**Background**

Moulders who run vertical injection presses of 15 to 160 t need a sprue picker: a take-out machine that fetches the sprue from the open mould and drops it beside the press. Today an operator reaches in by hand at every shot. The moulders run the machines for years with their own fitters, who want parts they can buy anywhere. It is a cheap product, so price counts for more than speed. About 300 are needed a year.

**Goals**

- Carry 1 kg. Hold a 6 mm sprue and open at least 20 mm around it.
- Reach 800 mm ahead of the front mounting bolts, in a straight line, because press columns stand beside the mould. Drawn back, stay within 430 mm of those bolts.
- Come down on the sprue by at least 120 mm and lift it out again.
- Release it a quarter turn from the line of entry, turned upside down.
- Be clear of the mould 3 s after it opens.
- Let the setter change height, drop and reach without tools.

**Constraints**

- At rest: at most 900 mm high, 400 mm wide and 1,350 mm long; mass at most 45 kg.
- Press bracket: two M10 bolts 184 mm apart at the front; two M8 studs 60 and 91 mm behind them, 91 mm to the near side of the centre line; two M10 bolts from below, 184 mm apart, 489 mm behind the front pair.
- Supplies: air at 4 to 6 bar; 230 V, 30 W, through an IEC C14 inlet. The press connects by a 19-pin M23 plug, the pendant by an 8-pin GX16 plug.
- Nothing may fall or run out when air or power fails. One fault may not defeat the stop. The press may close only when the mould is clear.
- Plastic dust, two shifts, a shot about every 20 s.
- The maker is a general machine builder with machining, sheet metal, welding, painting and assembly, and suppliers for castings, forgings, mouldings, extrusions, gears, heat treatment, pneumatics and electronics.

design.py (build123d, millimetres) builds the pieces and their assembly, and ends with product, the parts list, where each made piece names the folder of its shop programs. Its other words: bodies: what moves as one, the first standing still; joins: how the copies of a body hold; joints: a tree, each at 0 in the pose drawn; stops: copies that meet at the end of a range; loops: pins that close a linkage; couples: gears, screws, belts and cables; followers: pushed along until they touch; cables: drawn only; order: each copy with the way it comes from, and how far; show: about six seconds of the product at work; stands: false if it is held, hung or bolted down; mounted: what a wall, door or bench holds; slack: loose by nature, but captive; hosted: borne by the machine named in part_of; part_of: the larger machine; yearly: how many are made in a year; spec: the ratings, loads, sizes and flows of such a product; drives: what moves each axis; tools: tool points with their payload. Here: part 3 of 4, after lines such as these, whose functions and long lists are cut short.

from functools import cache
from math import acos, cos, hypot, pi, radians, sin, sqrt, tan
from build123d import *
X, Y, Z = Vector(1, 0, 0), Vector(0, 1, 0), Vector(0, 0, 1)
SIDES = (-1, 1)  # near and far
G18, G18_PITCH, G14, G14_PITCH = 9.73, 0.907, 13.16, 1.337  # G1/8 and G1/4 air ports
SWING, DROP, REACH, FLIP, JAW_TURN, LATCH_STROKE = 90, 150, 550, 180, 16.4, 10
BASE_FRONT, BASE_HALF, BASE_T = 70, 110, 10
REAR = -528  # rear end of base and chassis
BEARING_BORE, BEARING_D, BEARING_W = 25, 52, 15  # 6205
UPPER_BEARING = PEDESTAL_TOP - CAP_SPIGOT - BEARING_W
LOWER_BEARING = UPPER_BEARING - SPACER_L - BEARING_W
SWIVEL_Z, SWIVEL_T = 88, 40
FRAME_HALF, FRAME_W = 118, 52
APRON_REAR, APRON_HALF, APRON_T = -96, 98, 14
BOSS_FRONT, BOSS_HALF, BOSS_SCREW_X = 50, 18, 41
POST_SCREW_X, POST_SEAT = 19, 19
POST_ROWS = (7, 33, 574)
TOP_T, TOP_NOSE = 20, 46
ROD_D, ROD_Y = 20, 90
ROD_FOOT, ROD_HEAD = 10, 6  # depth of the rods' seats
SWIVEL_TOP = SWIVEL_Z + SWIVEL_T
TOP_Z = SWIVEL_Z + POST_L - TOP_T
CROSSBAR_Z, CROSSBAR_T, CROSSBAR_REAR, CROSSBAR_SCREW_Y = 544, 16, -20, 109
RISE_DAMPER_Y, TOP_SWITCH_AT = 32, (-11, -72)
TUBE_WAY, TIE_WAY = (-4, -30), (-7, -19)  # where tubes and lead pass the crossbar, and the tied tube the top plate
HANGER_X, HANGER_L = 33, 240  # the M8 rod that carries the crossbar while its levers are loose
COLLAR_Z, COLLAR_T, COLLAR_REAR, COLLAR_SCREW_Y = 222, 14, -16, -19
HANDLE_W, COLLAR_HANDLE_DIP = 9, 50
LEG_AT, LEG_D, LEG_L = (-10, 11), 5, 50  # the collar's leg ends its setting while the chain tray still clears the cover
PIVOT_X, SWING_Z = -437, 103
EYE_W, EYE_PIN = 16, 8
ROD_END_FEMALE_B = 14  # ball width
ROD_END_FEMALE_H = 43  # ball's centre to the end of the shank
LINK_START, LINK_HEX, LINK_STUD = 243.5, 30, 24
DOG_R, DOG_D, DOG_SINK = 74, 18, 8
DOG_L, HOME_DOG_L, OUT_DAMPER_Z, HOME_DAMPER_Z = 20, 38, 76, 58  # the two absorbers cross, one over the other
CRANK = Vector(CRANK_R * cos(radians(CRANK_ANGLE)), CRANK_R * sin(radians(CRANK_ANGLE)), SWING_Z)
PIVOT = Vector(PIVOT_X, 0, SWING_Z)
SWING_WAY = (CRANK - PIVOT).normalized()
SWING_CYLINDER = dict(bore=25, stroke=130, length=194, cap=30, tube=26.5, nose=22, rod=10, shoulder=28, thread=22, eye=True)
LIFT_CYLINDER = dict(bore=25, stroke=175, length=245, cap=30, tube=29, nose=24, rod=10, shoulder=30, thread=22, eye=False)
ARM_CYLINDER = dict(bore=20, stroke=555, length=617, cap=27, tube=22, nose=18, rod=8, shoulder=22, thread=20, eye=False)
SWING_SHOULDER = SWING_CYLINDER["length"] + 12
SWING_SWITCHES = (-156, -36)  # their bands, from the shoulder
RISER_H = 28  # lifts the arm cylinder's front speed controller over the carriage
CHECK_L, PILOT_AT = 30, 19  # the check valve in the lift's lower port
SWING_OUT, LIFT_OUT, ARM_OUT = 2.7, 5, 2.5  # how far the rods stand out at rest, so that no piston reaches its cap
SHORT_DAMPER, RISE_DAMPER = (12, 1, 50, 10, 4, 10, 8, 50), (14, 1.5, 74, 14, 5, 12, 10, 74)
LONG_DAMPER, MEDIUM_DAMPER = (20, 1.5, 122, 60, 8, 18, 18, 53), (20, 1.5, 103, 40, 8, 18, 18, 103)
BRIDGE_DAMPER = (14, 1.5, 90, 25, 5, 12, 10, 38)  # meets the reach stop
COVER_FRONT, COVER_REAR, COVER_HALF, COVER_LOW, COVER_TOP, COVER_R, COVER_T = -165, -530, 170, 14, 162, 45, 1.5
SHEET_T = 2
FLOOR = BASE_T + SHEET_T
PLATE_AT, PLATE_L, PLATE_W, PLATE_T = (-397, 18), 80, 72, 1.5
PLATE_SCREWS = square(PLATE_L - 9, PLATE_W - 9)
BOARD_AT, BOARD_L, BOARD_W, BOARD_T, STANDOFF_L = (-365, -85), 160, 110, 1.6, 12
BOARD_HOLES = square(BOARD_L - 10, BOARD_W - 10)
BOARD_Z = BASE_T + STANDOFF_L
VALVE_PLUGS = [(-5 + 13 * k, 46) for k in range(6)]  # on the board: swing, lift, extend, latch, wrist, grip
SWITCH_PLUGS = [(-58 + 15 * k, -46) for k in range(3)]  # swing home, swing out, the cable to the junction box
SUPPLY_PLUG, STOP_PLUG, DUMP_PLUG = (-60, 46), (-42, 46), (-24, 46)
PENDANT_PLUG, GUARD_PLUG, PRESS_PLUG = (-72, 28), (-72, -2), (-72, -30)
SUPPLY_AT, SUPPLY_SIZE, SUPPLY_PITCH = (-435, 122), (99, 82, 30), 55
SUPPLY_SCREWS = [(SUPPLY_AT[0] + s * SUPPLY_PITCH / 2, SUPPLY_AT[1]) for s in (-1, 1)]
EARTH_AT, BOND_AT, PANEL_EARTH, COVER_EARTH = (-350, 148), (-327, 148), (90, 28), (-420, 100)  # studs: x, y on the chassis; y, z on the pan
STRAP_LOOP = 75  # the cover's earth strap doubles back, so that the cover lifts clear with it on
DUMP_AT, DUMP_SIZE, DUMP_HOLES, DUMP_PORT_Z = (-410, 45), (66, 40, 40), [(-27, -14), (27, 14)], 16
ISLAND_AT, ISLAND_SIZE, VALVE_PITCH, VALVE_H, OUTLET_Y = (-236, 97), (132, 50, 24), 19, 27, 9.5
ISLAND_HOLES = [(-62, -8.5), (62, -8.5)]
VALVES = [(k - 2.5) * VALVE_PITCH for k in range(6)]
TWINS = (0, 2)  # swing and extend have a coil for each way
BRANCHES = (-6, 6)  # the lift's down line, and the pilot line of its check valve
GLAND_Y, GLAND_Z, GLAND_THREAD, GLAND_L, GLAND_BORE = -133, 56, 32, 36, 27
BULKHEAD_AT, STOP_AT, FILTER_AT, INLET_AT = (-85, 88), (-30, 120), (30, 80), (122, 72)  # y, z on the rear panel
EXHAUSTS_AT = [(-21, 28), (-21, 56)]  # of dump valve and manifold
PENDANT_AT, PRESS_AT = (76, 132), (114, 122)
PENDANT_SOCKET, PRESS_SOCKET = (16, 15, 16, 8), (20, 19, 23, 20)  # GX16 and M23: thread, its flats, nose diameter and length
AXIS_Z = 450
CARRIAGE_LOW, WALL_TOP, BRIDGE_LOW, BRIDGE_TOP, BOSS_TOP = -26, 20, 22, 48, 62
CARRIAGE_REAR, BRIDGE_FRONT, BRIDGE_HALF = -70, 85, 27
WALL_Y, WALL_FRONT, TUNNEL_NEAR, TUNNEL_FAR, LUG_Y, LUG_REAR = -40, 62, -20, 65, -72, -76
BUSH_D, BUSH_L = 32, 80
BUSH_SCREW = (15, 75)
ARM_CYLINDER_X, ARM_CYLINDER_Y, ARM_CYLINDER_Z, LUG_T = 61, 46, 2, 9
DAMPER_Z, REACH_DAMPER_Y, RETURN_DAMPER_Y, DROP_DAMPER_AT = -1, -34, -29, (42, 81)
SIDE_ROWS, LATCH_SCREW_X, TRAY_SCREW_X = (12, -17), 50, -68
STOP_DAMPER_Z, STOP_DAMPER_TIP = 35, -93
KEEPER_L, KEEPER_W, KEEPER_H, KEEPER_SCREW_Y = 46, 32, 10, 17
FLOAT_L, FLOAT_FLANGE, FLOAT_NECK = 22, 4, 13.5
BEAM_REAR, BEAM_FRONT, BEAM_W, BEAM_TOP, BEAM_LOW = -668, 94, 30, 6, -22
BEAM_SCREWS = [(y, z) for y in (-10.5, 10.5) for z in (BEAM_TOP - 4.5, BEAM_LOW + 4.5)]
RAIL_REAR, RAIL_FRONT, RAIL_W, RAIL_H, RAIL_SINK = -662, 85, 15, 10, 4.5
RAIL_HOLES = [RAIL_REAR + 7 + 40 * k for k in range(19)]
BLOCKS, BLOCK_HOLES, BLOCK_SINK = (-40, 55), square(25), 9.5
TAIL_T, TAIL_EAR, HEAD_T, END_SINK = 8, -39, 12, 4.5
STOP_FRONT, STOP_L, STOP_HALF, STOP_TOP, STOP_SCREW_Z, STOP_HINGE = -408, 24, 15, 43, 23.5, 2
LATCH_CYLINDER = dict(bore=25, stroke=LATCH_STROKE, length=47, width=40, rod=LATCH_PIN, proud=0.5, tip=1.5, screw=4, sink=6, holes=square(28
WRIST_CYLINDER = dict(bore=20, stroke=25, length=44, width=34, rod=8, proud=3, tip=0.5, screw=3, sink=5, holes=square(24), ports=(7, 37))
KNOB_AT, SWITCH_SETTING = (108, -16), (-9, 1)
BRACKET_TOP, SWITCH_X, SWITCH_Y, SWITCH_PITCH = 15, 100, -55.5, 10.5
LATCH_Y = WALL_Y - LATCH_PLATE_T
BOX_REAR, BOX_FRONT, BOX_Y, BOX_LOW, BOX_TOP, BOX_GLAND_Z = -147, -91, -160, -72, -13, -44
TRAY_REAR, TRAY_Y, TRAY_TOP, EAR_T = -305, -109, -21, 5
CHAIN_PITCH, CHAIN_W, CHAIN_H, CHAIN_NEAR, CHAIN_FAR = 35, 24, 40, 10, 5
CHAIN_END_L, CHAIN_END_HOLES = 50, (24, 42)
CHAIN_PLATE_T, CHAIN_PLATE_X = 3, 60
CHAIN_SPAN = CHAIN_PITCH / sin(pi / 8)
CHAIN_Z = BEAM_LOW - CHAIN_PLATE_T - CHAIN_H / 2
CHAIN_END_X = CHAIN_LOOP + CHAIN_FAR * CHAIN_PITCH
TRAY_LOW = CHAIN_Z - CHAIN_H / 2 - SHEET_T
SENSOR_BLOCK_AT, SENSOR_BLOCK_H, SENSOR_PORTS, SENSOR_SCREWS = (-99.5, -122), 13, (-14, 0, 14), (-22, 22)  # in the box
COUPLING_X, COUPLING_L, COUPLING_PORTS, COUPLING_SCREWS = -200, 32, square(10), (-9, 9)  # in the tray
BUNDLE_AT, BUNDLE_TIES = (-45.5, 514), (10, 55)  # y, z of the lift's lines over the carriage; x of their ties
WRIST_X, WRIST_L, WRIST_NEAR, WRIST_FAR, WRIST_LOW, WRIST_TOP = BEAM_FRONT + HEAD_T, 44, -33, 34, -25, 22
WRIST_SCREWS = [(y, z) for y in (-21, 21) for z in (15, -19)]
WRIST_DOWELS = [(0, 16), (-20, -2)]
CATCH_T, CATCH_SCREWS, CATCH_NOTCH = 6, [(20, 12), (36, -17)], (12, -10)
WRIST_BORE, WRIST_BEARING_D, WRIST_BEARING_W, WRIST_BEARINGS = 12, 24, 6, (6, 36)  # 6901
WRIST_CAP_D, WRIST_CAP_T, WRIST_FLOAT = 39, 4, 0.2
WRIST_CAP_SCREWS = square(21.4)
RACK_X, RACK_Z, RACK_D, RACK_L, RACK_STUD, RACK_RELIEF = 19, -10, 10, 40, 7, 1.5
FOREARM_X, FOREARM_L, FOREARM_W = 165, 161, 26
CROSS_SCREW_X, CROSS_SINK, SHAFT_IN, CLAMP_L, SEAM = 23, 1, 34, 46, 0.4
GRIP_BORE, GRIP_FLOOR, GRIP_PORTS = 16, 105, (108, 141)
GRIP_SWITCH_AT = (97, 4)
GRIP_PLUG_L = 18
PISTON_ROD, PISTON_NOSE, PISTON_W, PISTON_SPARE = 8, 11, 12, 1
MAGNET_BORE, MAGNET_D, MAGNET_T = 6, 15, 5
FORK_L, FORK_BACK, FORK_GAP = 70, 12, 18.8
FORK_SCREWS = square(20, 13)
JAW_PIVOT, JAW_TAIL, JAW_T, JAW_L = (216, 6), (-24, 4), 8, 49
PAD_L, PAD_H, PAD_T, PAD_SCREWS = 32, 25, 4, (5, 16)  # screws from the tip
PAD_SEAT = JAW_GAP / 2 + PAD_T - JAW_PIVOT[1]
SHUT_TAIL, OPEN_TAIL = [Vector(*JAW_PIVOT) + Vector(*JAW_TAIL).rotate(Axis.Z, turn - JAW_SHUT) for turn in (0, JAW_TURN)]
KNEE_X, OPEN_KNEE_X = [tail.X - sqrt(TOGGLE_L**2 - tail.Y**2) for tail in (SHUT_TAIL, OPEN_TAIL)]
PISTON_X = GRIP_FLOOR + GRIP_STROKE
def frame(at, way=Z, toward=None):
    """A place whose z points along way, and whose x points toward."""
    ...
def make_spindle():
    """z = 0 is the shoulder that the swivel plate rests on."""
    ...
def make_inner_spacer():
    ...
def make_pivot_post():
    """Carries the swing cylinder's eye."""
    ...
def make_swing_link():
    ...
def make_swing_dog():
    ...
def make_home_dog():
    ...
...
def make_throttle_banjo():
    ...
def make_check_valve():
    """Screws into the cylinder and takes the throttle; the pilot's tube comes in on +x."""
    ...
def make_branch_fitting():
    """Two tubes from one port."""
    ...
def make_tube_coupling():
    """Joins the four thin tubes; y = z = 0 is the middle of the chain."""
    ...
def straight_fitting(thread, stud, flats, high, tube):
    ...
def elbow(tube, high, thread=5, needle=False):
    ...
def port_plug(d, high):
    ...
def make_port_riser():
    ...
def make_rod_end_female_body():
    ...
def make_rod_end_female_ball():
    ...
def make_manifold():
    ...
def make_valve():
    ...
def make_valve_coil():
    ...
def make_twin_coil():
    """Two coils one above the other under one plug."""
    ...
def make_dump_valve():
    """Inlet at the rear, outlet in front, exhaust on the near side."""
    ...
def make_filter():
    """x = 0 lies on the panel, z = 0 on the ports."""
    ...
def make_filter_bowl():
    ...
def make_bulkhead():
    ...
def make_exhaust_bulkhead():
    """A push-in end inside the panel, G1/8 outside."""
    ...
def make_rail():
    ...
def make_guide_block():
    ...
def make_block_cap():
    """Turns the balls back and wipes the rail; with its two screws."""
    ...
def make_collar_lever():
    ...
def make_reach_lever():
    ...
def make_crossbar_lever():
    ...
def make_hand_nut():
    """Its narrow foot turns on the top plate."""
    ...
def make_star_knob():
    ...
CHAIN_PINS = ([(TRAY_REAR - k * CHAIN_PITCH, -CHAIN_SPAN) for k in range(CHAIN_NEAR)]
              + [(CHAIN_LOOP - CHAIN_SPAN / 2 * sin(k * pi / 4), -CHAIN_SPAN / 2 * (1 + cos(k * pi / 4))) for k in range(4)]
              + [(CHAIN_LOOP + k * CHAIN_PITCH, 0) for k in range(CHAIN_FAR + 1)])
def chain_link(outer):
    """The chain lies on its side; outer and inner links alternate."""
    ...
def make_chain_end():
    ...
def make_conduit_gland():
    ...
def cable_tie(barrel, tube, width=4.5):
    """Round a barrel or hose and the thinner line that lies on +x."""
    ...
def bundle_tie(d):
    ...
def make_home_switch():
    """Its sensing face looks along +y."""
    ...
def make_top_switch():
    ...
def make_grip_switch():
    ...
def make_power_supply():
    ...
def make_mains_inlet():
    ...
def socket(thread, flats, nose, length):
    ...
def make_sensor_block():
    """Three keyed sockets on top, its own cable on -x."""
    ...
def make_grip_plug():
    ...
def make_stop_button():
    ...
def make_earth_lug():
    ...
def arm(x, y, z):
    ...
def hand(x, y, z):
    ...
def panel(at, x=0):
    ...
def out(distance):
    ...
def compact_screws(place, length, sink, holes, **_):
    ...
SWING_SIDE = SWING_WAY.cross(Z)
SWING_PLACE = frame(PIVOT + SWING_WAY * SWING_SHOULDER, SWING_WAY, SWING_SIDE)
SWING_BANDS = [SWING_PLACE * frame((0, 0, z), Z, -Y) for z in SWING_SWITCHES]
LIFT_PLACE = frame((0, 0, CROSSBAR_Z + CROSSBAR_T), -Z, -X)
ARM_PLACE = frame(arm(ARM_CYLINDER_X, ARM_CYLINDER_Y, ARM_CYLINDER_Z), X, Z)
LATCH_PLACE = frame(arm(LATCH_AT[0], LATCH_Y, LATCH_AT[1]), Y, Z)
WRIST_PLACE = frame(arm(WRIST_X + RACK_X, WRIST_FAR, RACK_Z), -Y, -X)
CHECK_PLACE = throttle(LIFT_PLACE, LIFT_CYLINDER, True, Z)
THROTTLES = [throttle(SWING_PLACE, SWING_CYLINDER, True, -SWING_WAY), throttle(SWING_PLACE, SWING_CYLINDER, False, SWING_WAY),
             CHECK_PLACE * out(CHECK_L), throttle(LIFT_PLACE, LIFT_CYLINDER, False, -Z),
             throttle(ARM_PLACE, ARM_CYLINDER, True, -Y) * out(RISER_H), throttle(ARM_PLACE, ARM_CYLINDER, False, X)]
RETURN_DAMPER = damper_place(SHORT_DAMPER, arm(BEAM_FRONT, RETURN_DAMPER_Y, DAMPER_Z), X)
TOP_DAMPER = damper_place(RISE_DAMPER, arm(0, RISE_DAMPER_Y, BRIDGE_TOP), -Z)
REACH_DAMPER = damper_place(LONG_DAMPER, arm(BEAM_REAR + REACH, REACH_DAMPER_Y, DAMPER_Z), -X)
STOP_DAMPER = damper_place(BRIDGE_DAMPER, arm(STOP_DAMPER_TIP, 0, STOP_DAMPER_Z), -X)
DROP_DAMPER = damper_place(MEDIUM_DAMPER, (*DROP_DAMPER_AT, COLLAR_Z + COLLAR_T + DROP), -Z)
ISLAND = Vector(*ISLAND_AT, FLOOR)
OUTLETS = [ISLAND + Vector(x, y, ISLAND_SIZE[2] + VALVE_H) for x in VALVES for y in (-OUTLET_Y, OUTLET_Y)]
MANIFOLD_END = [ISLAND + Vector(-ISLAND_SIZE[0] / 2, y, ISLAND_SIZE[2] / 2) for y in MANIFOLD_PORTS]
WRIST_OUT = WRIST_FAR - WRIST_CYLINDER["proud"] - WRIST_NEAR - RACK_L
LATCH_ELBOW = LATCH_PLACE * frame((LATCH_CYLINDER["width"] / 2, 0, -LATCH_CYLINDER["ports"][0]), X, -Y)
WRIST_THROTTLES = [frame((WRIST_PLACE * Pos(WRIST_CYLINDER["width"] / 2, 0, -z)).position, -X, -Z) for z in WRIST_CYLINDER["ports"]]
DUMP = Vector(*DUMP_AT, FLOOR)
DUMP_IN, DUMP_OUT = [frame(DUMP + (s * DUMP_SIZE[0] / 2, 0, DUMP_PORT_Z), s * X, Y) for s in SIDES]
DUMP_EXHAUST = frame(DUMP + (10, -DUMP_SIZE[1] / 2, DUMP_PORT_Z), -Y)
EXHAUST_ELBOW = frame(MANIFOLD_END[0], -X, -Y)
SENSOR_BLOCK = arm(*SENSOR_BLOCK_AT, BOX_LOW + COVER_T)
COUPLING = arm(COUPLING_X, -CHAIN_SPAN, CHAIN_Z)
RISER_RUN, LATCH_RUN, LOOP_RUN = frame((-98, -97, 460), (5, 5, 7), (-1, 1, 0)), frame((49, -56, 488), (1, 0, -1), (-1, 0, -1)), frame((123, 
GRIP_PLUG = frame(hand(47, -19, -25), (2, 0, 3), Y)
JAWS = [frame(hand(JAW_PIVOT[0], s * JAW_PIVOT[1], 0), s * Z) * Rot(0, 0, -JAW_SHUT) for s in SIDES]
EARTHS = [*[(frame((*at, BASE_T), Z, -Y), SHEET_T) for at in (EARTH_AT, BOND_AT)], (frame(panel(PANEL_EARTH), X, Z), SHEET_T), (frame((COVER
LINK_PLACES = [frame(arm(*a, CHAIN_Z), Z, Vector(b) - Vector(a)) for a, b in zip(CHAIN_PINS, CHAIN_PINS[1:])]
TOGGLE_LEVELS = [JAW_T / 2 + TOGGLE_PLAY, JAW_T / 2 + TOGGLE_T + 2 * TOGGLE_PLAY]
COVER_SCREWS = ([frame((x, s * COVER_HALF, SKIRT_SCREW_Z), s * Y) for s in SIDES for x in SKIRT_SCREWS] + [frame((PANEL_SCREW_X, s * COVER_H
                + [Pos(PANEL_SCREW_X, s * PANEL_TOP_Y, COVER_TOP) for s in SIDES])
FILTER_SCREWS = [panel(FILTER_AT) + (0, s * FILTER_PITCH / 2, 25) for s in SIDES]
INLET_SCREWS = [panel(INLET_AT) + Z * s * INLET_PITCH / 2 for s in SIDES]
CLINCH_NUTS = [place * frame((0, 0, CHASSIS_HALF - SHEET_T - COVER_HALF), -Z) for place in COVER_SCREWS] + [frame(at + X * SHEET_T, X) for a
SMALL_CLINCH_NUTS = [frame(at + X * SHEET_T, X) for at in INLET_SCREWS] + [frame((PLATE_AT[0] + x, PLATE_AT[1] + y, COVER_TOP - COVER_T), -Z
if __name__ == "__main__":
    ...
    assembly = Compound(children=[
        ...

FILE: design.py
        Pos(COVER_REAR, 0, 0) * make_cover(),  # Cover-1
        frame((COVER_FRONT - COVER_T, 0, 0), X, Y) * make_cover_front(),  # Cover front-1
        *[place * button_screw(4, 6) for place in COVER_SCREWS],  # Cover screw
        *[place * clinch_nut(4) for place in CLINCH_NUTS],  # Clinch nut
        *[place * clinch_nut(3) for place in SMALL_CLINCH_NUTS],  # Small clinch nut
        Pos(*PLATE_AT, COVER_TOP) * make_rating_plate(),  # Rating plate-1
        *[Pos(PLATE_AT[0] + x, PLATE_AT[1] + y, COVER_TOP + PLATE_T) * button_screw(3, 5) for x, y in PLATE_SCREWS],  # Plate screw
        Pos(PIVOT_X, 0, BASE_T) * make_pivot_post(),  # Pivot post-1
        frame((PIVOT_X, 0, 0), -Z) * sunk_screw(10, 25),  # Pivot screw-1
        Pos(PIVOT_X, 0, SWING_Z + EYE_W / 2 + 0.35) * make_e_clip(),  # Pivot clip-1
        Pos(ISLAND) * make_manifold(),  # Manifold-1
        *[Pos(ISLAND + (x, 0, ISLAND_SIZE[2])) * make_valve() for x in VALVES],  # Valve
        *[Pos(ISLAND + (x, 0, ISLAND_SIZE[2])) * make_valve_coil() for k, x in enumerate(VALVES) if k not in TWINS],  # Valve coil
        *[Pos(ISLAND + (VALVES[k], 0, ISLAND_SIZE[2])) * make_twin_coil() for k in TWINS],  # Twin coil
        *[Pos(ISLAND + (x, y, ISLAND_SIZE[2])) * socket_screw(4, 35) for x, y in ISLAND_HOLES],  # Manifold screw
        *[Pos(at) * straight_fitting(G18, 6, 12, 16, 6) for at in OUTLETS[:3] + OUTLETS[4:7]],  # Valve fitting
        Pos(OUTLETS[3]) * make_branch_fitting(),  # Branch fitting-1
        *[Pos(at) * straight_fitting(G18, 6, 12, 16, 4) for at in OUTLETS[8:]],  # Small valve fitting
        Pos(OUTLETS[7]) * port_plug(13, 4),  # Valve plug-1
        *[place * straight_fitting(G18, 6, 14, 20, 8) for place in (frame(MANIFOLD_END[1], -X), DUMP_EXHAUST)],  # Supply fitting
        EXHAUST_ELBOW * elbow(8, 14, G18),  # Exhaust elbow-1
        *[frame(panel(at), -X) * make_exhaust_bulkhead() for at in EXHAUSTS_AT],  # Exhaust bulkhead
        *[frame(panel(at, -10), -X) * port_plug(13, 18) for at in EXHAUSTS_AT],  # Silencer
        Pos(panel(FILTER_AT)) * make_filter(),  # Filter regulator-1
        Pos(panel(FILTER_AT, -26) - Z * 14) * make_filter_bowl(),  # Filter bowl-1
        *[frame(at - X * 2, -X) * button_screw(4, 6) for at in FILTER_SCREWS],  # Filter screw
        *[place * straight_fitting(G14, 8, 16, 18, 8) for place in (frame(panel(FILTER_AT, -26) - Y * 20, -Y), DUMP_IN)],  # Filter fitting
        frame(panel(FILTER_AT, -26) + Y * 20, Y, -X) * elbow(8, 14, G14),  # Inlet elbow-1
        Pos(DUMP) * make_dump_valve(),  # Dump valve-1
        DUMP_OUT * elbow(8, 14, G14),  # Dump elbow-1
        *[Pos(DUMP + (x, y, DUMP_SIZE[2])) * socket_screw(4, 50) for x, y in DUMP_HOLES],  # Dump screw
        frame(panel(BULKHEAD_AT), -X) * make_bulkhead(),  # Air bulkhead-1
        frame(panel(PENDANT_AT), -X) * socket(*PENDANT_SOCKET),  # Socket-1
        frame(panel(PRESS_AT), -X) * socket(*PRESS_SOCKET),  # Press socket-1
        *[frame(panel(at, SHEET_T), X) * nut(16, 19, 3) for at in (BULKHEAD_AT, PENDANT_AT, *EXHAUSTS_AT)],  # Panel nut
        frame(panel(PRESS_AT, SHEET_T), X) * nut(20, 24, 3),  # Socket nut-1
        frame(panel(STOP_AT), -X) * make_stop_button(),  # Stop button-1
        frame(panel(STOP_AT, SHEET_T), X) * nut(22, 27, 6),  # Button nut-1
        frame(panel(INLET_AT), -X) * make_mains_inlet(),  # Mains inlet-1
        *[frame(at - X * 3, -X) * button_screw(3, 8) for at in INLET_SCREWS],  # Inlet screw
        Pos(*SUPPLY_AT, FLOOR) * make_power_supply(),  # Power supply-1
        *[frame((x, y, BASE_T), -Z) * button_screw(3, 6) for x, y in SUPPLY_SCREWS],  # Supply screw
        *[place * clinch_stud(4, 10) for place, _ in EARTHS],  # Earth stud
        *[place * out(t) * make_earth_lug() for place, t in EARTHS],  # Earth lug
        *[place * out(t + 1) * nut(4, 7, 4) for place, t in EARTHS],  # Earth nut
        *[Pos(BOARD_AT[0] + x, BOARD_AT[1] + y, BASE_T) * ring(3, 4.2, STANDOFF_L) for x, y in BOARD_HOLES],  # Standoff
        Pos(*BOARD_AT, BOARD_Z) * make_control_board(),  # Control board-1
        *[Pos(BOARD_AT[0] + x, BOARD_AT[1] + y, BOARD_Z + BOARD_T) * button_screw(3, 6) for x, y in BOARD_HOLES],  # Board screw
        *[frame(at, -X) * make_conduit_gland() for at in (panel((GLAND_Y, GLAND_Z)), arm(BOX_REAR, GLAND_Y, BOX_GLAND_Z))],  # Conduit gland
        *[frame(at, X, Z) * nut(32, 38, 6) for at in (panel((GLAND_Y, GLAND_Z), SHEET_T), arm(BOX_REAR + COVER_T, GLAND_Y, BOX_GLAND_Z))],  # Gland nut
        SWING_PLACE * round_cylinder(**SWING_CYLINDER),  # Swing cylinder-1
        *[place * Pos(SWING_CYLINDER["tube"] / 2 + 3.2, 0, -11) * pin(6.4, 26) for place in SWING_BANDS],  # Swing switch
        *[place * cable_tie(SWING_CYLINDER["tube"], 6) for place in SWING_BANDS],  # Switch band
        *[place * make_throttle_stem() for place in THROTTLES],  # Throttle stem
        *[place * make_throttle_banjo() for place in THROTTLES],  # Throttle banjo
        SWING_PLACE * out(SWING_OUT) * piston_rod(**SWING_CYLINDER),  # Swing rod-1
        frame(PIVOT + SWING_WAY * (LINK_START - 5), SWING_WAY, SWING_SIDE) * nut(10, 16, 5),  # Swing jam nut-1
        frame(PIVOT + SWING_WAY * LINK_START, SWING_WAY, SWING_SIDE) * make_swing_link(),  # Swing link-1
        frame(CRANK - SWING_WAY * (ROD_END_FEMALE_H + 5), SWING_WAY, SWING_SIDE) * nut(10, 16, 5),  # Link jam nut-1
        frame(CRANK, SWING_WAY, SWING_SIDE) * make_rod_end_female_body(),  # Rod end-1
        frame(CRANK, SWING_WAY, SWING_SIDE) * make_rod_end_female_ball(),  # Rod end ball-1
        frame(CRANK - Z * ROD_END_FEMALE_B / 2, -Z) * make_crank_bolt(),  # Crank bolt-1
        *[Pos(CRANK.X, CRANK.Y, z) * ring(10.5, 20, 2) for z in (SWIVEL_TOP - APRON_T - 4, SWIVEL_TOP - APRON_T - 2, SWIVEL_TOP)],  # Crank washer
        Pos(CRANK.X, CRANK.Y, SWIVEL_TOP + 2) * nut(10, 16, 8.4),  # Crank nut-1
        out(SWIVEL_Z) * make_spindle(),  # Spindle-1
        *[out(z) * ring(BEARING_BORE, 33.6, BEARING_W) for z in (LOWER_BEARING, UPPER_BEARING)],  # Spindle bearing inner ring
        out(LOWER_BEARING + BEARING_W) * make_inner_spacer(),  # Inner spacer-1
        out(LOWER_BEARING - 10.5) * make_spindle_nut(),  # Spindle nut-1
        out(SWIVEL_Z) * make_swivel_plate(),  # Swivel plate-1
        frame((BOSS_SCREW_X, -BOSS_HALF, SWIVEL_Z + SWIVEL_T / 2), -Y) * socket_screw(10, 35),  # Boss screw-1
        Pos(0, -DOG_R, SWIVEL_Z - DOG_L) * make_swing_dog(),  # Swing dog-1
        frame((0, -DOG_R, SWIVEL_Z - DOG_L + DOG_SINK), -Z) * socket_screw(8, 25),  # Dog screw-1
        Pos(0, DOG_R, SWIVEL_Z - HOME_DOG_L) * make_home_dog(),  # Home dog-1
        frame((0, DOG_R, SWIVEL_Z - HOME_DOG_L + DOG_SINK), -Z) * socket_screw(8, 45),  # Home dog screw-1
        *[Pos(0, s * ROD_Y, SWIVEL_TOP - ROD_FOOT) * make_guide_rod() for s in SIDES],  # Guide rod
        *[frame((0, s * ROD_Y, SWIVEL_Z + 9), -Z) * socket_screw(8, 35) for s in SIDES],  # Rod foot screw
        *[Pos(0, s * ROD_Y, TOP_Z + TOP_T - 8.5) * socket_screw(8, 20) for s in SIDES],  # Rod head screw
        *[frame((0, s * FRAME_HALF, SWIVEL_Z), Z, s * X) * make_post() for s in SIDES],  # Post
        *[frame((x, s * (FRAME_HALF + POST_SEAT), SWIVEL_Z + z), s * Y) * socket_screw(6, 30) for s in SIDES for x in (-POST_SCREW_X, POST_SCREW_X) for z in POST_ROWS],  # Post screw
        out(TOP_Z) * make_top_plate(),  # Top plate-1
        out(CROSSBAR_Z) * make_crossbar(),  # Crossbar-1
        Pos(HANGER_X, 0, CROSSBAR_Z) * pin(8, HANGER_L),  # Hanger rod-1
        Pos(HANGER_X, 0, CROSSBAR_Z + CROSSBAR_T) * nut(8, 13, 4),  # Hanger lock nut-1
        Pos(HANGER_X, 0, TOP_Z + TOP_T) * make_hand_nut(),  # Hand nut-1
        Pos(HANGER_X, 0, CROSSBAR_Z + HANGER_L - 10) * nut(8, 13, 8),  # Hanger end nut-1
        *[frame((CROSSBAR_REAR, s * CROSSBAR_SCREW_Y, CROSSBAR_Z + CROSSBAR_T / 2), -X, handle) * make_crossbar_lever() for s, handle in ((-1, (0, -0.26, -0.97)), (1, (0, -0.97, 0.26)))],  # Crossbar lever
        Pos(0, ROD_Y, COLLAR_Z) * make_stop_collar(),  # Stop collar-1
        Pos(LEG_AT[0], ROD_Y + LEG_AT[1], COLLAR_Z + COLLAR_T - LEG_L) * pin(LEG_D, LEG_L),  # Collar leg-1
        frame((COLLAR_REAR, ROD_Y + COLLAR_SCREW_Y, COLLAR_Z + COLLAR_T / 2), -X, Y.rotate(Axis.X, -COLLAR_HANDLE_DIP)) * make_collar_lever(),  # Collar lever-1
        LIFT_PLACE * round_cylinder(**LIFT_CYLINDER),  # Lift cylinder-1
        CHECK_PLACE * make_check_valve(),  # Check valve-1
        *[place * nut(22, 27, 6) for place in (LIFT_PLACE * out(CROSSBAR_T), ARM_PLACE * out(LUG_T))],  # Nose nut
        Pos(arm(*TOP_SWITCH_AT, BOSS_TOP + 1)) * make_top_switch(),  # Top switch-1
        frame((*TOP_SWITCH_AT, CROSSBAR_Z), -Z) * nut(8, 11, 4),  # Top switch nut-1
        *[frame((0, 0, z), Z, (*TIE_WAY, 0)) * cable_tie(LIFT_CYLINDER["tube"], 6) for z in (590, 690, 697)],  # Lift tie
        TOP_DAMPER * damper(RISE_DAMPER),  # Rise absorber-1
        TOP_DAMPER * plunger(RISE_DAMPER),  # Rise plunger-1
        *[place * nut(14, 17, 6) for place in (frame((0, RISE_DAMPER_Y, CROSSBAR_Z), -Z), frame(arm(CARRIAGE_REAR, 0, STOP_DAMPER_Z), -X))],  # Absorber nut
        out(AXIS_Z) * make_carriage(),  # Carriage-1
        *[Pos(arm(0, s * ROD_Y, BOSS_TOP - BUSH_L)) * ring(ROD_D, BUSH_D, BUSH_L) for s in SIDES],  # Ball bush
        *[Pos(arm(BUSH_SCREW[0], s * BUSH_SCREW[1], BOSS_TOP)) * ring(5.3, 15, 1.2) for s in SIDES],  # Bush washer
        *[Pos(arm(BUSH_SCREW[0], s * BUSH_SCREW[1], BOSS_TOP + 1.2)) * socket_screw(5, 10) for s in SIDES],  # Bush screw
        LIFT_PLACE * out(LIFT_OUT) * piston_rod(**LIFT_CYLINDER),  # Lift rod-1
        Pos(arm(0, 0, BRIDGE_TOP + FLOAT_L)) * nut(10, 16, 5),  # Lift jam nut-1
        Pos(arm(0, 0, BRIDGE_TOP)) * make_floating_nut(),  # Floating nut-1
        frame(arm(0, 0, BRIDGE_TOP), Z, Y) * make_keeper(),  # Keeper-1
        *[Pos(arm(0, s * KEEPER_SCREW_Y, BRIDGE_TOP + KEEPER_H)) * socket_screw(5, 20) for s in SIDES],  # Keeper screw
        *[Pos(arm(x, 0, BEAM_TOP)) * make_guide_block() for x in BLOCKS],  # Guide block
        *[frame(arm(x, 0, BEAM_TOP), Z, s * X) * make_block_cap() for x in BLOCKS for s in SIDES],  # Block cap
        *[Pos(arm(at + x, y, BRIDGE_TOP - BLOCK_SINK)) * socket_screw(3, 20) for at in BLOCKS for x, y in BLOCK_HOLES],  # Block screw
        ARM_PLACE * round_cylinder(**ARM_CYLINDER),  # Arm cylinder-1
        THROTTLES[4] * out(-RISER_H) * make_port_riser(),  # Port riser-1
        *[frame(arm(x, ARM_CYLINDER_Y, ARM_CYLINDER_Z), X, Z) * cable_tie(ARM_CYLINDER["tube"], 6) for x in (-440, -280)],  # Arm tie
        REACH_DAMPER * damper(LONG_DAMPER),  # Reach absorber-1
        REACH_DAMPER * out(LONG_DAMPER[3]) * plunger(LONG_DAMPER, False),  # Reach plunger-1
        REACH_DAMPER * out(LONG_DAMPER[3]) * plunger_cap(LONG_DAMPER),  # Reach cap-1
        DROP_DAMPER * damper(MEDIUM_DAMPER),  # Drop absorber-1
        DROP_DAMPER * out(MEDIUM_DAMPER[3]) * plunger(MEDIUM_DAMPER, False),  # Drop plunger-1
        DROP_DAMPER * out(MEDIUM_DAMPER[3]) * plunger_cap(MEDIUM_DAMPER),  # Drop cap-1
        DROP_DAMPER * frame((0, 0, -MEDIUM_DAMPER[2]), -Z) * make_drop_adjuster(),  # Drop adjuster-1
        RETURN_DAMPER * damper(SHORT_DAMPER),  # Short absorber-1
        RETURN_DAMPER * plunger(SHORT_DAMPER),  # Short plunger-1
        frame(arm(WALL_FRONT, RETURN_DAMPER_Y, DAMPER_Z), X, Z) * nut(12, 14, 4),  # Short absorber nut-1
        *[place * nut(20, 24, 6) for place in (frame(arm(LUG_REAR, REACH_DAMPER_Y, DAMPER_Z), -X, Z), frame(arm(*DROP_DAMPER_AT, CARRIAGE_LOW), -Z))],  # Long absorber nut

        STOP_DAMPER * damper(BRIDGE_DAMPER),  # Stop absorber-1
        STOP_DAMPER * out(BRIDGE_DAMPER[3]) * plunger(BRIDGE_DAMPER),  # Stop plunger-1
        frame(arm(0, WALL_Y, 0), -Y) * make_latch_plate(),  # Latch plate-1
        *[frame(arm(LATCH_SCREW_X, LATCH_Y, z), -Y) * ring(6.4, 12, 1.6) for z in SIDE_ROWS],  # Latch plate washer
        *[frame(arm(LATCH_SCREW_X, LATCH_Y - 1.6, z), -Y) * socket_screw(6, 16) for z in SIDE_ROWS],  # Latch plate screw
        LATCH_PLACE * compact_cylinder(**LATCH_CYLINDER),  # Latch cylinder-1
        LATCH_PLACE * out(LATCH_STROKE) * compact_rod(0, **LATCH_CYLINDER),  # Latch pin-1
        *[place * socket_screw(4, 45) for place in compact_screws(LATCH_PLACE, **LATCH_CYLINDER)],  # Latch screw
        LATCH_ELBOW * elbow(6, 16),  # Latch elbow-1
        Pos(arm(0, LATCH_Y, 0)) * make_switch_bracket(),  # Switch bracket-1
        frame(arm(KNOB_AT[0], LATCH_Y - SHEET_T, KNOB_AT[1]), -Y) * make_star_knob(),  # Star knob-1
        frame(arm(KNOB_AT[0], WALL_Y, KNOB_AT[1]), -Y) * make_t_nut(),  # T-nut-1
        Pos(arm(SWITCH_X, SWITCH_Y, BRACKET_TOP)) * make_home_switch(),  # Home switch-1
        *[Pos(arm(SWITCH_X + s * SWITCH_PITCH / 2, SWITCH_Y, BRACKET_TOP + 6)) * socket_screw(3, 12) for s in SIDES],  # Switch screw
        *[frame(arm(SWITCH_X + s * SWITCH_PITCH / 2, SWITCH_Y, BRACKET_TOP - SHEET_T), -Z) * nut(3, 5.5, 2.4) for s in SIDES],  # Switch nut
        out(AXIS_Z) * make_chain_tray(),  # Chain tray-1
        out(AXIS_Z) * make_junction_box(),  # Junction box-1
        frame(arm(BOX_REAR, 0, 0), X) * make_gland_plate(),  # Gland plate-1
        frame(arm(0, LUG_Y, 0), -Y) * make_tray_ear(),  # Tray ear-1
        *[frame(arm(TRAY_SCREW_X, LUG_Y - EAR_T, z), -Y) * socket_screw(5, 16) for z in SIDE_ROWS],  # Tray screw
        Pos(SENSOR_BLOCK) * make_sensor_block(),  # Sensor block-1
        *[frame(SENSOR_BLOCK + (0, y, -COVER_T), -Z) * button_screw(3, 8) for y in SENSOR_SCREWS],  # Sensor block screw
        Pos(COUPLING) * make_tube_coupling(),  # Tube coupling-1
        *[frame(arm(COUPLING_X + x, -CHAIN_SPAN, TRAY_LOW), -Z) * button_screw(3, 8) for x in COUPLING_SCREWS],  # Coupling screw
        RISER_RUN * bundle_tie(19),  # Riser tie-1
        *[frame((x, *BUNDLE_AT), X, (0, -1, -1)) * bundle_tie(15) for x in BUNDLE_TIES],  # Bundle tie
        LATCH_RUN * cable_tie(6.4, 3, 2.5),  # Latch tie-1
        *[LOOP_RUN * out(z) * bundle_tie(9.5) for z in (0, 35)],  # Loop tie
        *[Pos(arm(*at, CHAIN_Z)) * make_chain_end() for at in (CHAIN_PINS[0], CHAIN_PINS[-1])],  # Chain end
        *[place * chain_link(True) for place in LINK_PLACES[::2]],  # Outer link
        *[place * chain_link(False) for place in LINK_PLACES[1::2]],  # Inner link
        *[frame(arm(TRAY_REAR + x, -CHAIN_SPAN, TRAY_LOW), -Z) * button_screw(3, 8) for x in CHAIN_END_HOLES],  # Chain screw
        out(AXIS_Z) * make_beam(),  # Beam-1
        Pos(arm(0, 0, BEAM_TOP)) * make_rail(),  # Rail-1
        *[Pos(arm(x, 0, BEAM_TOP + RAIL_H - RAIL_SINK)) * socket_screw(3, 12) for x in RAIL_HOLES],  # Rail screw
        frame(arm(BEAM_REAR - TAIL_T, 0, 0), X) * make_tail_plate(),  # Tail plate-1
        *[frame(arm(BEAM_REAR - TAIL_T + END_SINK, y, z), -X) * socket_screw(4, 12) for y, z in BEAM_SCREWS],  # Tail screw
        frame(arm(BEAM_FRONT, 0, 0), X) * make_head_plate(),  # Head plate-1
        *[frame(arm(WRIST_X - END_SINK, y, z), X) * socket_screw(4, 16) for y, z in BEAM_SCREWS],  # Head screw
        ARM_PLACE * out(ARM_OUT) * piston_rod(**ARM_CYLINDER),  # Arm rod-1
        frame(arm(BEAM_FRONT, ARM_CYLINDER_Y, ARM_CYLINDER_Z), -X) * nut(8, 13, 4),  # Arm jam nut-1
        Pos(arm(CHAIN_END_X, 0, BEAM_LOW - CHAIN_PLATE_T)) * make_chain_plate(),  # Chain plate-1
        *[Pos(arm(CHAIN_END_X + x, 0, BEAM_LOW)) * sunk_screw(3, 8) for x in CHAIN_END_HOLES],  # Chain end screw
        *[frame(arm(CHAIN_END_X + CHAIN_PLATE_X, y, BEAM_LOW - CHAIN_PLATE_T), -Z) * button_screw(3, 8) for y in (-10.5, 10.5)],  # Chain plate screw
        Pos(arm(WRIST_X, 0, 0)) * make_wrist_housing(),  # Wrist housing-1
        *[frame(arm(WRIST_X - 10, y, z), X) * pin(4, 16) for y, z in WRIST_DOWELS],  # Wrist dowel
        *[frame(arm(BEAM_FRONT + 5.5, y, z), -X) * socket_screw(5, 16) for y, z in WRIST_SCREWS],  # Housing screw
        frame(arm(WRIST_X, WRIST_NEAR, 0), -Y) * make_catch_plate(),  # Catch plate-1
        *[frame(arm(WRIST_X + x, WRIST_NEAR - CATCH_T, z), -Y) * sunk_screw(4, 12) for x, z in CATCH_SCREWS],  # Catch screw
        *[frame(arm(WRIST_X + x, 0, 0), X) * ring(16, WRIST_BEARING_D, WRIST_BEARING_W) for x in WRIST_BEARINGS],  # Wrist bearing outer ring
        frame(arm(WRIST_X + WRIST_L, 0, 0), X) * make_wrist_cap(),  # Wrist cap-1
        *[frame(arm(WRIST_X + WRIST_L + WRIST_CAP_T, y, z), X) * sunk_screw(3, 10) for y, z in WRIST_CAP_SCREWS],  # Wrist cap screw
        WRIST_PLACE * compact_cylinder(**WRIST_CYLINDER),  # Wrist cylinder-1
        *[place * socket_screw(3, 45) for place in compact_screws(WRIST_PLACE, **WRIST_CYLINDER)],  # Wrist cylinder screw
        *[place * elbow(4, 9, needle=True) for place in WRIST_THROTTLES],  # Wrist throttle
        Pos(arm(STOP_FRONT, 0, 0)) * make_reach_stop(),  # Reach stop-1
        frame(arm(STOP_FRONT - STOP_L / 2, -STOP_HALF, STOP_SCREW_Z), -Y, (-0.3, 0, -0.95)) * make_reach_lever(),  # Reach lever-1
        WRIST_PLACE * out(WRIST_OUT) * compact_rod(4, **WRIST_CYLINDER),  # Wrist rod-1
        frame(arm(WRIST_X + RACK_X, WRIST_NEAR, RACK_Z), Y, -X) * make_rack(),  # Rack-1
        frame(arm(WRIST_X, 0, 0), X) * make_wrist_shaft(),  # Wrist shaft-1
        *[frame(arm(WRIST_X + x, 0, 0), X) * ring(WRIST_BORE, 15.8, WRIST_BEARING_W) for x in WRIST_BEARINGS],  # Wrist bearing inner ring
        Pos(hand(0, 0, 0)) * make_forearm(),  # Forearm-1
        frame(hand(CROSS_SCREW_X, CROSS_SINK - FOREARM_W / 2, 0), -Y) * socket_screw(5, 25),  # Cross screw-1
        *[frame(hand(x, -FOREARM_W / 2, 0), -Y) * straight_fitting(5, 3.5, 8, 9, 4) for x in GRIP_PORTS],  # Grip fitting
        frame(hand(GRIP_SWITCH_AT[0], FOREARM_W / 2, GRIP_SWITCH_AT[1]), Y) * make_grip_switch(),  # Grip switch-1
        frame(hand(GRIP_SWITCH_AT[0], FOREARM_W / 2 + 5, GRIP_SWITCH_AT[1]), Y) * button_screw(3, 10),  # Grip switch screw-1
        GRIP_PLUG * make_grip_plug(),  # Grip plug-1
        frame(hand(FOREARM_L, 0, 0), X) * make_gland_bush(),  # Gland bush-1
        frame(hand(FOREARM_L - 10, 0, 0), X) * o_ring(14, 1.5),  # Gland seal-1
        frame(hand(FOREARM_L + 1, 0, 0), X) * o_ring(7.8, 1.5),  # Rod seal-1
        Pos(hand(FOREARM_L, 0, 0)) * make_fork(),  # Fork-1
        *[frame(hand(FOREARM_L + FORK_BACK, y, z), X) * socket_screw(3, 20) for y, z in FORK_SCREWS],  # Fork screw
        *[Pos(hand(JAW_PIVOT[0], s * JAW_PIVOT[1], -FOREARM_W / 2)) * pin(4, 28) for s in SIDES],  # Jaw pin
        *[frame(hand(JAW_PIVOT[0], s * JAW_PIVOT[1], up * FORK_GAP / 2), -up * Z) * make_jaw_bush() for s in SIDES for up in SIDES],  # Jaw bush
        frame(hand(PISTON_X, 0, 0), X) * make_piston(),  # Piston-1
        frame(hand(PISTON_X + PISTON_NOSE + PISTON_W / 2, 0, 0), X) * o_ring(13, 1.5),  # Piston seal-1
        frame(hand(PISTON_X + PISTON_NOSE - MAGNET_T, 0, 0), X) * ring(MAGNET_BORE, MAGNET_D, MAGNET_T),  # Piston magnet-1
        Pos(hand(KNEE_X, 0, -9)) * pin(3, 18),  # Knee pin-1
        *[place * make_jaw() for place in JAWS],  # Jaw
        *[place * frame((JAW_L, PAD_SEAT, 0), -Y) * make_jaw_pad() for place in JAWS],  # Jaw pad
        *[place * frame((JAW_L - x, PAD_SEAT + 2.7, 0), Y) * socket_screw(2.5, 5) for place in JAWS for x in PAD_SCREWS],  # Pad screw
        *[frame(hand(KNEE_X, 0, up * TOGGLE_LEVELS[up == s]), up * Z, (SHUT_TAIL.X - KNEE_X, s * SHUT_TAIL.Y, 0)) * make_toggle_link() for s in SIDES for up in SIDES],  # Toggle link
        *[frame(hand(SHUT_TAIL.X, s * SHUT_TAIL.Y, s * TOGGLE_LEVELS[0]), s * Z) * make_toggle_spacer() for s in SIDES],  # Toggle spacer
        *[Pos(hand(SHUT_TAIL.X, s * SHUT_TAIL.Y, -9)) * pin(3, 18) for s in SIDES],  # Tail pin
    ])


# Tubes and leads

BLUE, BLACK = "#1c74c4 plastic air hose", "black plastic"
CONDUIT_D, TUBE, THIN_TUBE, MAIN_TUBE, LEAD, TRUNK, WIRE = 34, 6, 4, 8, 3, 4.5, 2.5
PLUG_TOP = BOARD_Z + BOARD_T + 9


def xyz(v):
    return [round(c, 3) for c in Vector(v)]


def laid(body, d, *corners, r=None):
    """A run on one body: straight from corner to corner, each corner rounded."""
    corners = [Vector(c) for c in corners]
    legs = [b - a for a, b in zip(corners, corners[1:])]
    ways = [leg.normalized() for leg in legs]
    setback = [0] + [(r or 3.4 * d) * tan(radians(a.get_angle(b)) / 2) for a, b in zip(ways, ways[1:])] + [0]
    room = [min(1, leg.length / max(a + b, 1e-6)) for leg, a, b in zip(legs, setback, setback[1:])]
    setback = [s * min(room[max(k - 1, 0) : k + 1]) for k, s in enumerate(setback)]
    points = []
    for k, way in enumerate(ways):
        a, b = corners[k] + way * setback[k], corners[k + 1] - way * setback[k + 1]
        points += [[body, xyz(p), xyz(way)] for p in ([a, b] if (b - a).length > 1 else [a])]
    return points


def cable(d, finish, *runs):
    """Between its runs it hangs free."""
    return {"d": d, "finish": finish, "through": [point for run in runs for point in run]}


def plug(at, z=PLUG_TOP):
    return Vector(BOARD_AT[0] + at[0], BOARD_AT[1] + at[1], z)


def along(place, x, z=0, y=0):
    return (place * Pos(x, y, z)).position


def into_throttle(k, straight=22):
    return along(THROTTLES[k], 26 + straight, 13), along(THROTTLES[k], 13, 13)


def on_swing_barrel(x, rise, side=0):
    return PIVOT + SWING_WAY * x + SWING_SIDE * side + Z * rise


# The conduit's middle line from the base up: body, x, z, heading from -x toward +z
CONDUIT = [("base", REAR - 11, GLAND_Z, 0), ("base", -655, 51, 0), ("base", -767, 150, 97), ("base", -703, 259, 138), ("carriage", -360, 404, 177), ("carriage", BOX_REAR - 11, AXIS_Z + BOX_GLAND_Z, 180)]


def in_conduit(y, outward):
    return [[body, xyz((x - outward * sin(radians(a)), GLAND_Y + y, z - outward * cos(radians(a)))), xyz((-cos(radians(a)), 0, sin(radians(a))))] for body, x, z, a in CONDUIT]


def to_box(d, lane, start, *beyond):
    """From a valve or plug under the cover, up the conduit and into the junction box."""
    y, outward = GLAND_Y + lane[0], lane[1]
    low, high = GLAND_Z - outward, AXIS_Z + BOX_GLAND_Z + outward
    return (laid("base", d, *start(y), (REAR + 32, y, low), (REAR, y, low)) + in_conduit(*lane)
            + laid("carriage", d, (BOX_REAR, y, high), (BOX_REAR + 3.4 * d + 12 - outward / 2, y, high), *beyond))


def valve(k, branch=0):
    x, y, z = OUTLETS[k] + (branch, 0, 25 if branch else 2)
    over = 132 + 9 * (k % 2)
    return lambda lane: [(x, y, z), (x, y, over), (x, lane, over)]


def riser(angle, r=6.2):
    """Through the tie above the box."""
    return [along(RISER_RUN, r * cos(radians(angle)), z, r * sin(radians(angle))) for z in (-16, 18)]


def over_carriage(y, z):
    """In between the near bush and the lift rod."""
    return [(-62, y - 16, z - 4), (-30, y, z)]


def from_sensor_block(k, rise):
    port = SENSOR_BLOCK + (0, SENSOR_PORTS[k], SENSOR_BLOCK_H + 6)
    return [port, port + Z * rise]


def in_loop(x, y):
    """Through the ties under the wrist."""
    return [along(LOOP_RUN, x, z, y) for z in (-12, 39)]


def to_arm(d, start, level, y, z, *beyond):
    """Back along the tray, through the drag chain and forward inside the beam."""
    high = AXIS_Z + CHAIN_Z + level
    chain = [[f"link {k + 1}", xyz(along(place, CHAIN_PITCH / 2, level)), xyz(Plane(place).x_dir)] for k, place in enumerate(LINK_PLACES)]
    return (laid("carriage", d, *start, (TRAY_REAR + 55, -CHAIN_SPAN, high), (TRAY_REAR + 20, -CHAIN_SPAN, high)) + chain
            + laid("arm", d, (CHAIN_END_X + 20, 0, high), (CHAIN_END_X + 72 - level, 0, high), (-345 - level, y, z), (35 + level, y, z), (78 + level, y, z - 26), *beyond))


def to_coupling(k, lane, port):
    y, z = COUPLING_PORTS[port]
    return cable(THIN_TUBE, BLUE, to_box(THIN_TUBE, (lane, -3.4), valve(k), (BOX_REAR + 30 + y, COUPLING.Y + y, COUPLING.Z + z), COUPLING + (COUPLING_L / 2 - 11, y, z)))


def from_coupling(port):
    return [COUPLING + (x - COUPLING_L / 2, *COUPLING_PORTS[port]) for x in (11, -6)]


def lift_line(d, start, lane, way, *beyond):
    """The loop over the carriage lies loose and pays out as it drops; it is drawn fast to the frame."""
    (y, z), (x, across) = [a + b for a, b in zip(BUNDLE_AT, lane)], [a + b for a, b in zip(TUBE_WAY, way)]
    return (start(*over_carriage(y, z), (BUNDLE_TIES[0] + 1, y, z))
            + laid("frame", d, (BUNDLE_TIES[1] + 1, y, z), (88, y, z), (88, y + 42, z), (x, across, z + 10), (x, across, CROSSBAR_Z + CROSSBAR_T + 12), *beyond))


def lift_tube(start, conduit_lane, angle, *onward):
    return cable(TUBE, BLUE, lift_line(TUBE, lambda *over: to_box(TUBE, conduit_lane, start, *riser(angle), *over), *onward))


def wrist_tube(k, port, level, y, z):
    end, low = along(WRIST_THROTTLES[k], 7, 9), 399 - 5 * k
    return cable(THIN_TUBE, BLUE, to_arm(THIN_TUBE, from_coupling(port), level, y, z, (end.X + 6, y + 8, low), (end.X, end.Y, low), end))


def grip_tube(k, port, level, y, z):
    x, side = FOREARM_X + GRIP_PORTS[k], 2.1 - 4.2 * k
    return cable(THIN_TUBE, BLUE, to_arm(THIN_TUBE, from_coupling(port), level, y, z, *in_loop(side, 0.8)), [["arm", xyz((160, side - 9, 367.5)), xyz((1, 0, 0.1))]],
                 laid("hand", THIN_TUBE, (x - 50, -33, 425), (x, -36, AXIS_Z), (x, -FOREARM_W / 2 - 1.5, AXIS_Z)))


def coil_lead(k):
    x, y, z = ISLAND + (VALVES[k], 51, ISLAND_SIZE[2] + VALVE_H + 16)
    end, over = plug(VALVE_PLUGS[k]), 94 + 3.5 * k
    return cable(LEAD, BLACK, laid("base", LEAD, (x, y, z), (x, y, over), (end.X, y, over), (end.X, 60, 56), plug(VALVE_PLUGS[k], 56), end))


def swing_lead(k, way):
    x, top = SWING_SHOULDER + SWING_SWITCHES[k] + 2 + 13 * way, SWING_CYLINDER["tube"] / 2 + 3.2
    return cable(LEAD, BLACK, laid("base", LEAD, plug(SWITCH_PLUGS[k]), plug(SWITCH_PLUGS[k], 56), (-390 + 60 * k, -70, 85)),
                 laid("swing barrel", LEAD, on_swing_barrel(x + way * 14, top + 2, 20), on_swing_barrel(x + way * 14, top), on_swing_barrel(x, top)))


def socket_cable(k, y, z, end):
    x, over = -463 + 7 * k, 134 + 6 * k
    return cable(5, BLACK, laid("base", 5, (REAR + 12, y, z), (x, y, z), (x, end[1] + BOARD_AT[1] + 15, over), plug(end, 70), plug(end)))


def into_lug(k, straight=12):
    place, t = EARTHS[k]
    return along(place, 20 + straight, t + 2.5), along(place, 20, t + 2.5)


TERMINAL_X, TERMINAL_Z, INLET_X = SUPPLY_AT[0] + SUPPLY_SIZE[0] / 2 - 7, FLOOR + 18, REAR + 26
LIFT_TIE = tuple(Vector(TIE_WAY).normalized() * (LIFT_CYLINDER["tube"] / 2 + TUBE / 2 + 0.2))[:2]
CABLES = [
    cable(CONDUIT_D, BLACK, in_conduit(0, 0)),
    # Air
    cable(MAIN_TUBE, BLUE, laid("base", MAIN_TUBE, panel(FILTER_AT, -26) - Y * 23, (REAR - 26, -40, 80), (-610, -70, 34), (-690, -85, 34), (-690, -85, 74), panel(BULKHEAD_AT, -50), panel(BULKHEAD_AT, 2))),
    cable(MAIN_TUBE, BLUE, laid("base", MAIN_TUBE, panel(BULKHEAD_AT, 6), panel(BULKHEAD_AT, 53), (-492, -5, 84), along(DUMP_IN, 0, 49), along(DUMP_IN, 0, 3))),
    cable(MAIN_TUBE, BLUE, laid("base", MAIN_TUBE, along(DUMP_OUT, 7, 14), MANIFOLD_END[1] - X * (MANIFOLD_END[1].X - along(DUMP_OUT, 0, 14).X), MANIFOLD_END[1] - X * 3)),
    *[cable(TUBE, BLUE, laid("base", TUBE, OUTLETS[k] + Z * 2, (OUTLETS[k].X, OUTLETS[k].Y, 145 + 7 * k), (OUTLETS[k].X - 25 * k, 60, 145 + 7 * k)),
            laid("swing barrel", TUBE, into_throttle(k)[0] + Z * (42 + 7 * k) - SWING_SIDE * 25, into_throttle(k)[0] + Z * (42 + 7 * k), *into_throttle(k))) for k in (0, 1)],
    lift_tube(valve(2), (-3.1, 8), 150, (-3.5, 2), (0, -3.5), (-4, -33.5, 636), into_throttle(2, 42)[0], into_throttle(2)[1]),
    lift_tube(valve(3, BRANCHES[0]), (3.1, 8), 90, (3.5, 2), (0, 3.5), (*LIFT_TIE, 588), (*LIFT_TIE, 715), *into_throttle(3, 8)),
    lift_tube(valve(3, BRANCHES[1]), (-3.1, 2), 270, (0, -4), (-6, 0), (-10, -30, 615), along(CHECK_PLACE, 47, PILOT_AT), along(CHECK_PLACE, 13, PILOT_AT)),
    cable(TUBE, BLUE, to_box(TUBE, (3.1, 2), valve(4), *riser(330), *over_carriage(-35, 505), into_throttle(4, 55)[0], into_throttle(4)[1])),
    cable(TUBE, BLUE, to_box(TUBE, (9.3, 2), valve(5), *riser(30), (-100, -50, 506), (-100, 46, 506), (-150, ARM_CYLINDER_Y, 466.2), (-470, ARM_CYLINDER_Y, 466.2), *into_throttle(5, 12))),
    cable(TUBE, BLUE, to_box(TUBE, (-9.3, 2), valve(6), *riser(210), *over_carriage(-56, 506), along(LATCH_RUN, 0, -25.5), along(LATCH_RUN, 0, 9.5), along(LATCH_ELBOW, 30, 16), along(LATCH_ELBOW, 7, 16))),
    to_coupling(8, -2.2, 1), to_coupling(9, 2.2, 0), to_coupling(10, -6.6, 3), to_coupling(11, 6.6, 2),
    wrist_tube(0, 1, 0, 2.3, 440), wrist_tube(1, 0, -9, 2.3, 435), grip_tube(0, 3, 4.5, -2.3, 440), grip_tube(1, 2, -4.5, -2.3, 435),
    # Exhausts
    cable(MAIN_TUBE, BLACK, laid("base", MAIN_TUBE, along(DUMP_EXHAUST, 0, 3), along(DUMP_EXHAUST, 0, 46), panel(EXHAUSTS_AT[0], 4))),
    cable(MAIN_TUBE, BLACK, laid("base", MAIN_TUBE, along(EXHAUST_ELBOW, 7, 14), along(EXHAUST_ELBOW, 28, 14), (-316, -21, 42), (-440, -21, 42), panel(EXHAUSTS_AT[1], 35), panel(EXHAUSTS_AT[1], 4))),
    # Switches
    swing_lead(0, 1), swing_lead(1, -1),
    cable(TRUNK, BLACK, to_box(TRUNK, (0, -8.5), lambda lane: [plug(SWITCH_PLUGS[2]), plug(SWITCH_PLUGS[2], 52), (-450, lane, 52)], SENSOR_BLOCK + (-9, -11, 9), SENSOR_BLOCK + (-6, -11, 9))),
    cable(LEAD, BLACK, lift_line(LEAD, lambda *over: laid("carriage", LEAD, *from_sensor_block(1, 25), *riser(90, 1.6), *over), (0, 5.5), (6, 0),
                                 (2, TUBE_WAY[1], 596), (*TOP_SWITCH_AT, 596), arm(*TOP_SWITCH_AT, BOSS_TOP + 55))),
    cable(LEAD, BLACK, laid("carriage", LEAD, *from_sensor_block(0, 20), *riser(270, 1.6), *over_carriage(-56, 501), along(LATCH_RUN, 4.9, -23.3), along(LATCH_RUN, 4.9, 21.2), (68, -56, 469.5)),
          laid("switch setting", LEAD, (SWITCH_X - 13, SWITCH_Y, 469.5), (SWITCH_X - 10, SWITCH_Y, 469.5))),
    cable(LEAD, BLACK, to_arm(LEAD, [*from_sensor_block(2, 21), (BOX_REAR + 15, -CHAIN_SPAN, COUPLING.Z + 14), COUPLING + (-20, 0, 14)], 9, 0, 445, *in_loop(0, -2.2)),
          [["arm", xyz((161, -9, 371)), xyz((1, 0, 0.1))]], laid("hand", LEAD, along(GRIP_PLUG, 0, -8), along(GRIP_PLUG, 0))),
    cable(LEAD, BLACK, laid("hand", LEAD, along(GRIP_PLUG, 0, GRIP_PLUG_L), along(GRIP_PLUG, 0, GRIP_PLUG_L + 6), (232, -17, 467), (240, 16, 467), (243, 16, 454), hand(GRIP_SWITCH_AT[0] - 5, 16, GRIP_SWITCH_AT[1]))),
    # Coils, stop button, pendant and press
    cable(LEAD, BLACK, laid("base", LEAD, DUMP + Z * 60, DUMP + (28, 0, 60), plug(DUMP_PLUG, FLOOR + 60), plug(DUMP_PLUG))),
    *[coil_lead(k) for k in range(6)],
    cable(4.5, BLACK, laid("base", 4.5, panel(STOP_AT, 44), panel(STOP_AT, 65), (-463, -39, 78), plug(STOP_PLUG, 78), plug(STOP_PLUG))),
    socket_cable(0, *PENDANT_AT, PENDANT_PLUG), socket_cable(1, PRESS_AT[0], PRESS_AT[1] - 3, GUARD_PLUG), socket_cable(2, PRESS_AT[0], PRESS_AT[1] + 3, PRESS_PLUG),
    # Live, neutral, earth to its stud and on to the supply, earth straps of panel and cover, 24 V pair
    *[cable(WIRE, colour, laid("base", WIRE, (INLET_X, y, INLET_AT[1]), (TERMINAL_X, y, INLET_AT[1]), (TERMINAL_X, y, TERMINAL_Z))) for y, colour in ((134, "brown plastic"), (122, "blue plastic"))],
    *[cable(WIRE, "yellow plastic", laid("base", WIRE, *start, (EARTH_AT[0], 112, FLOOR + 2.5), (EARTH_AT[0], EARTH_AT[1] - 20, FLOOR + 2.5))) for start in (
        [(INLET_X, 110, INLET_AT[1]), (EARTH_AT[0], 110, INLET_AT[1])], [(TERMINAL_X, 110, TERMINAL_Z), (TERMINAL_X, 110, 50), (EARTH_AT[0] - 4, 110, 50)])],
    cable(WIRE, "yellow plastic", laid("base", WIRE, *into_lug(1)[::-1], (BOND_AT[0] - 4, 101, 60), (-440, 101, 60), *into_lug(2))),
    cable(WIRE, "yellow plastic", laid("base", WIRE, *into_lug(1)[::-1], (BOND_AT[0], 116, 66), (BOND_AT[0] - 20, BOND_AT[1], 66),
                                       (COVER_EARTH[0] - STRAP_LOOP, BOND_AT[1], 66), into_lug(3, 14)[0] - X * STRAP_LOOP, *into_lug(3, 14))),
    cable(4.5, "red plastic", laid("base", 4.5, (TERMINAL_X, 92, TERMINAL_Z), (TERMINAL_X, 92, 62), (TERMINAL_X, -10, 62), plug(SUPPLY_PLUG, 62), plug(SUPPLY_PLUG))),
]

GREEN, LIME, WHITE, ANODISED = "#58b030 gloss paint", "#a4bb48 paint", "#d9dae2 paint", "#cfd0d4 anodised aluminium"
BUY_SWING = "round air cylinder 25 x 130, rear pivot, magnetic piston, 295 N at 6 bar"
BUY_LIFT = "round air cylinder 25 x 175, 295 N at 6 bar"
BUY_ARM = "round air cylinder 20 x 555, 188 N at 6 bar"
BUY_WRIST = "compact air cylinder 20 x 25, inside thread M4, rubber cushions at both ends, 188 N at 6 bar"
BUY_LATCH = "compact air cylinder 25 x 10, single-acting, spring out"
BUY_SHORT_DAMPER = "hydraulic shock absorber M12 x 1, stroke 10, spring return, own end stop, 9 J"
BUY_SWING_DAMPER = "hydraulic shock absorber M14 x 1.5, stroke 12, spring return, own end stop, 30 J, low-speed grade for 0.1 to 0.5 m/s and 140 to 1500 kg"
BUY_RISE_DAMPER = "hydraulic shock absorber M14 x 1.5, stroke 14, spring return, own end stop, 15 J"
BUY_BRIDGE_DAMPER = "hydraulic shock absorber M14 x 1.5, stroke 25, spring return, own end stop, 25 J"
BUY_LONG_DAMPER = "hydraulic shock absorber M20 x 1.5, stroke 60, spring return, own end stop, 60 J"
BUY_MEDIUM_DAMPER = "hydraulic shock absorber M20 x 1.5, stroke 40, adjustable, spring return, own end stop, 45 J"
BUY_THROTTLE = "one-way air throttle, meter-out, G1/8, 6 mm tube, swivelling"
BUY_ISLAND = "valve island G1/8 with one exhaust port, two closed-centre 5/3 and four 5/2 solenoid valves, 24 V 2.5 W a coil"
BUY_DUMP = "soft-start and dump valve 3/2 G1/4, 24 V 2.5 W, vents at rest"
BUY_FILTER = "air filter regulator G1/4 with gauge and bracket, 1 to 9 bar"
BUY_ROD_END = "female rod end M10, right-hand, bore 10, 14 kN"
BUY_RAIL = "profile rail miniature 15 with two long carriages, 747 long, 6.37 kN"
BUY_CHAIN = "drag chain 19 x 32 inside, radius 45, 19 links, end brackets with brass inserts"
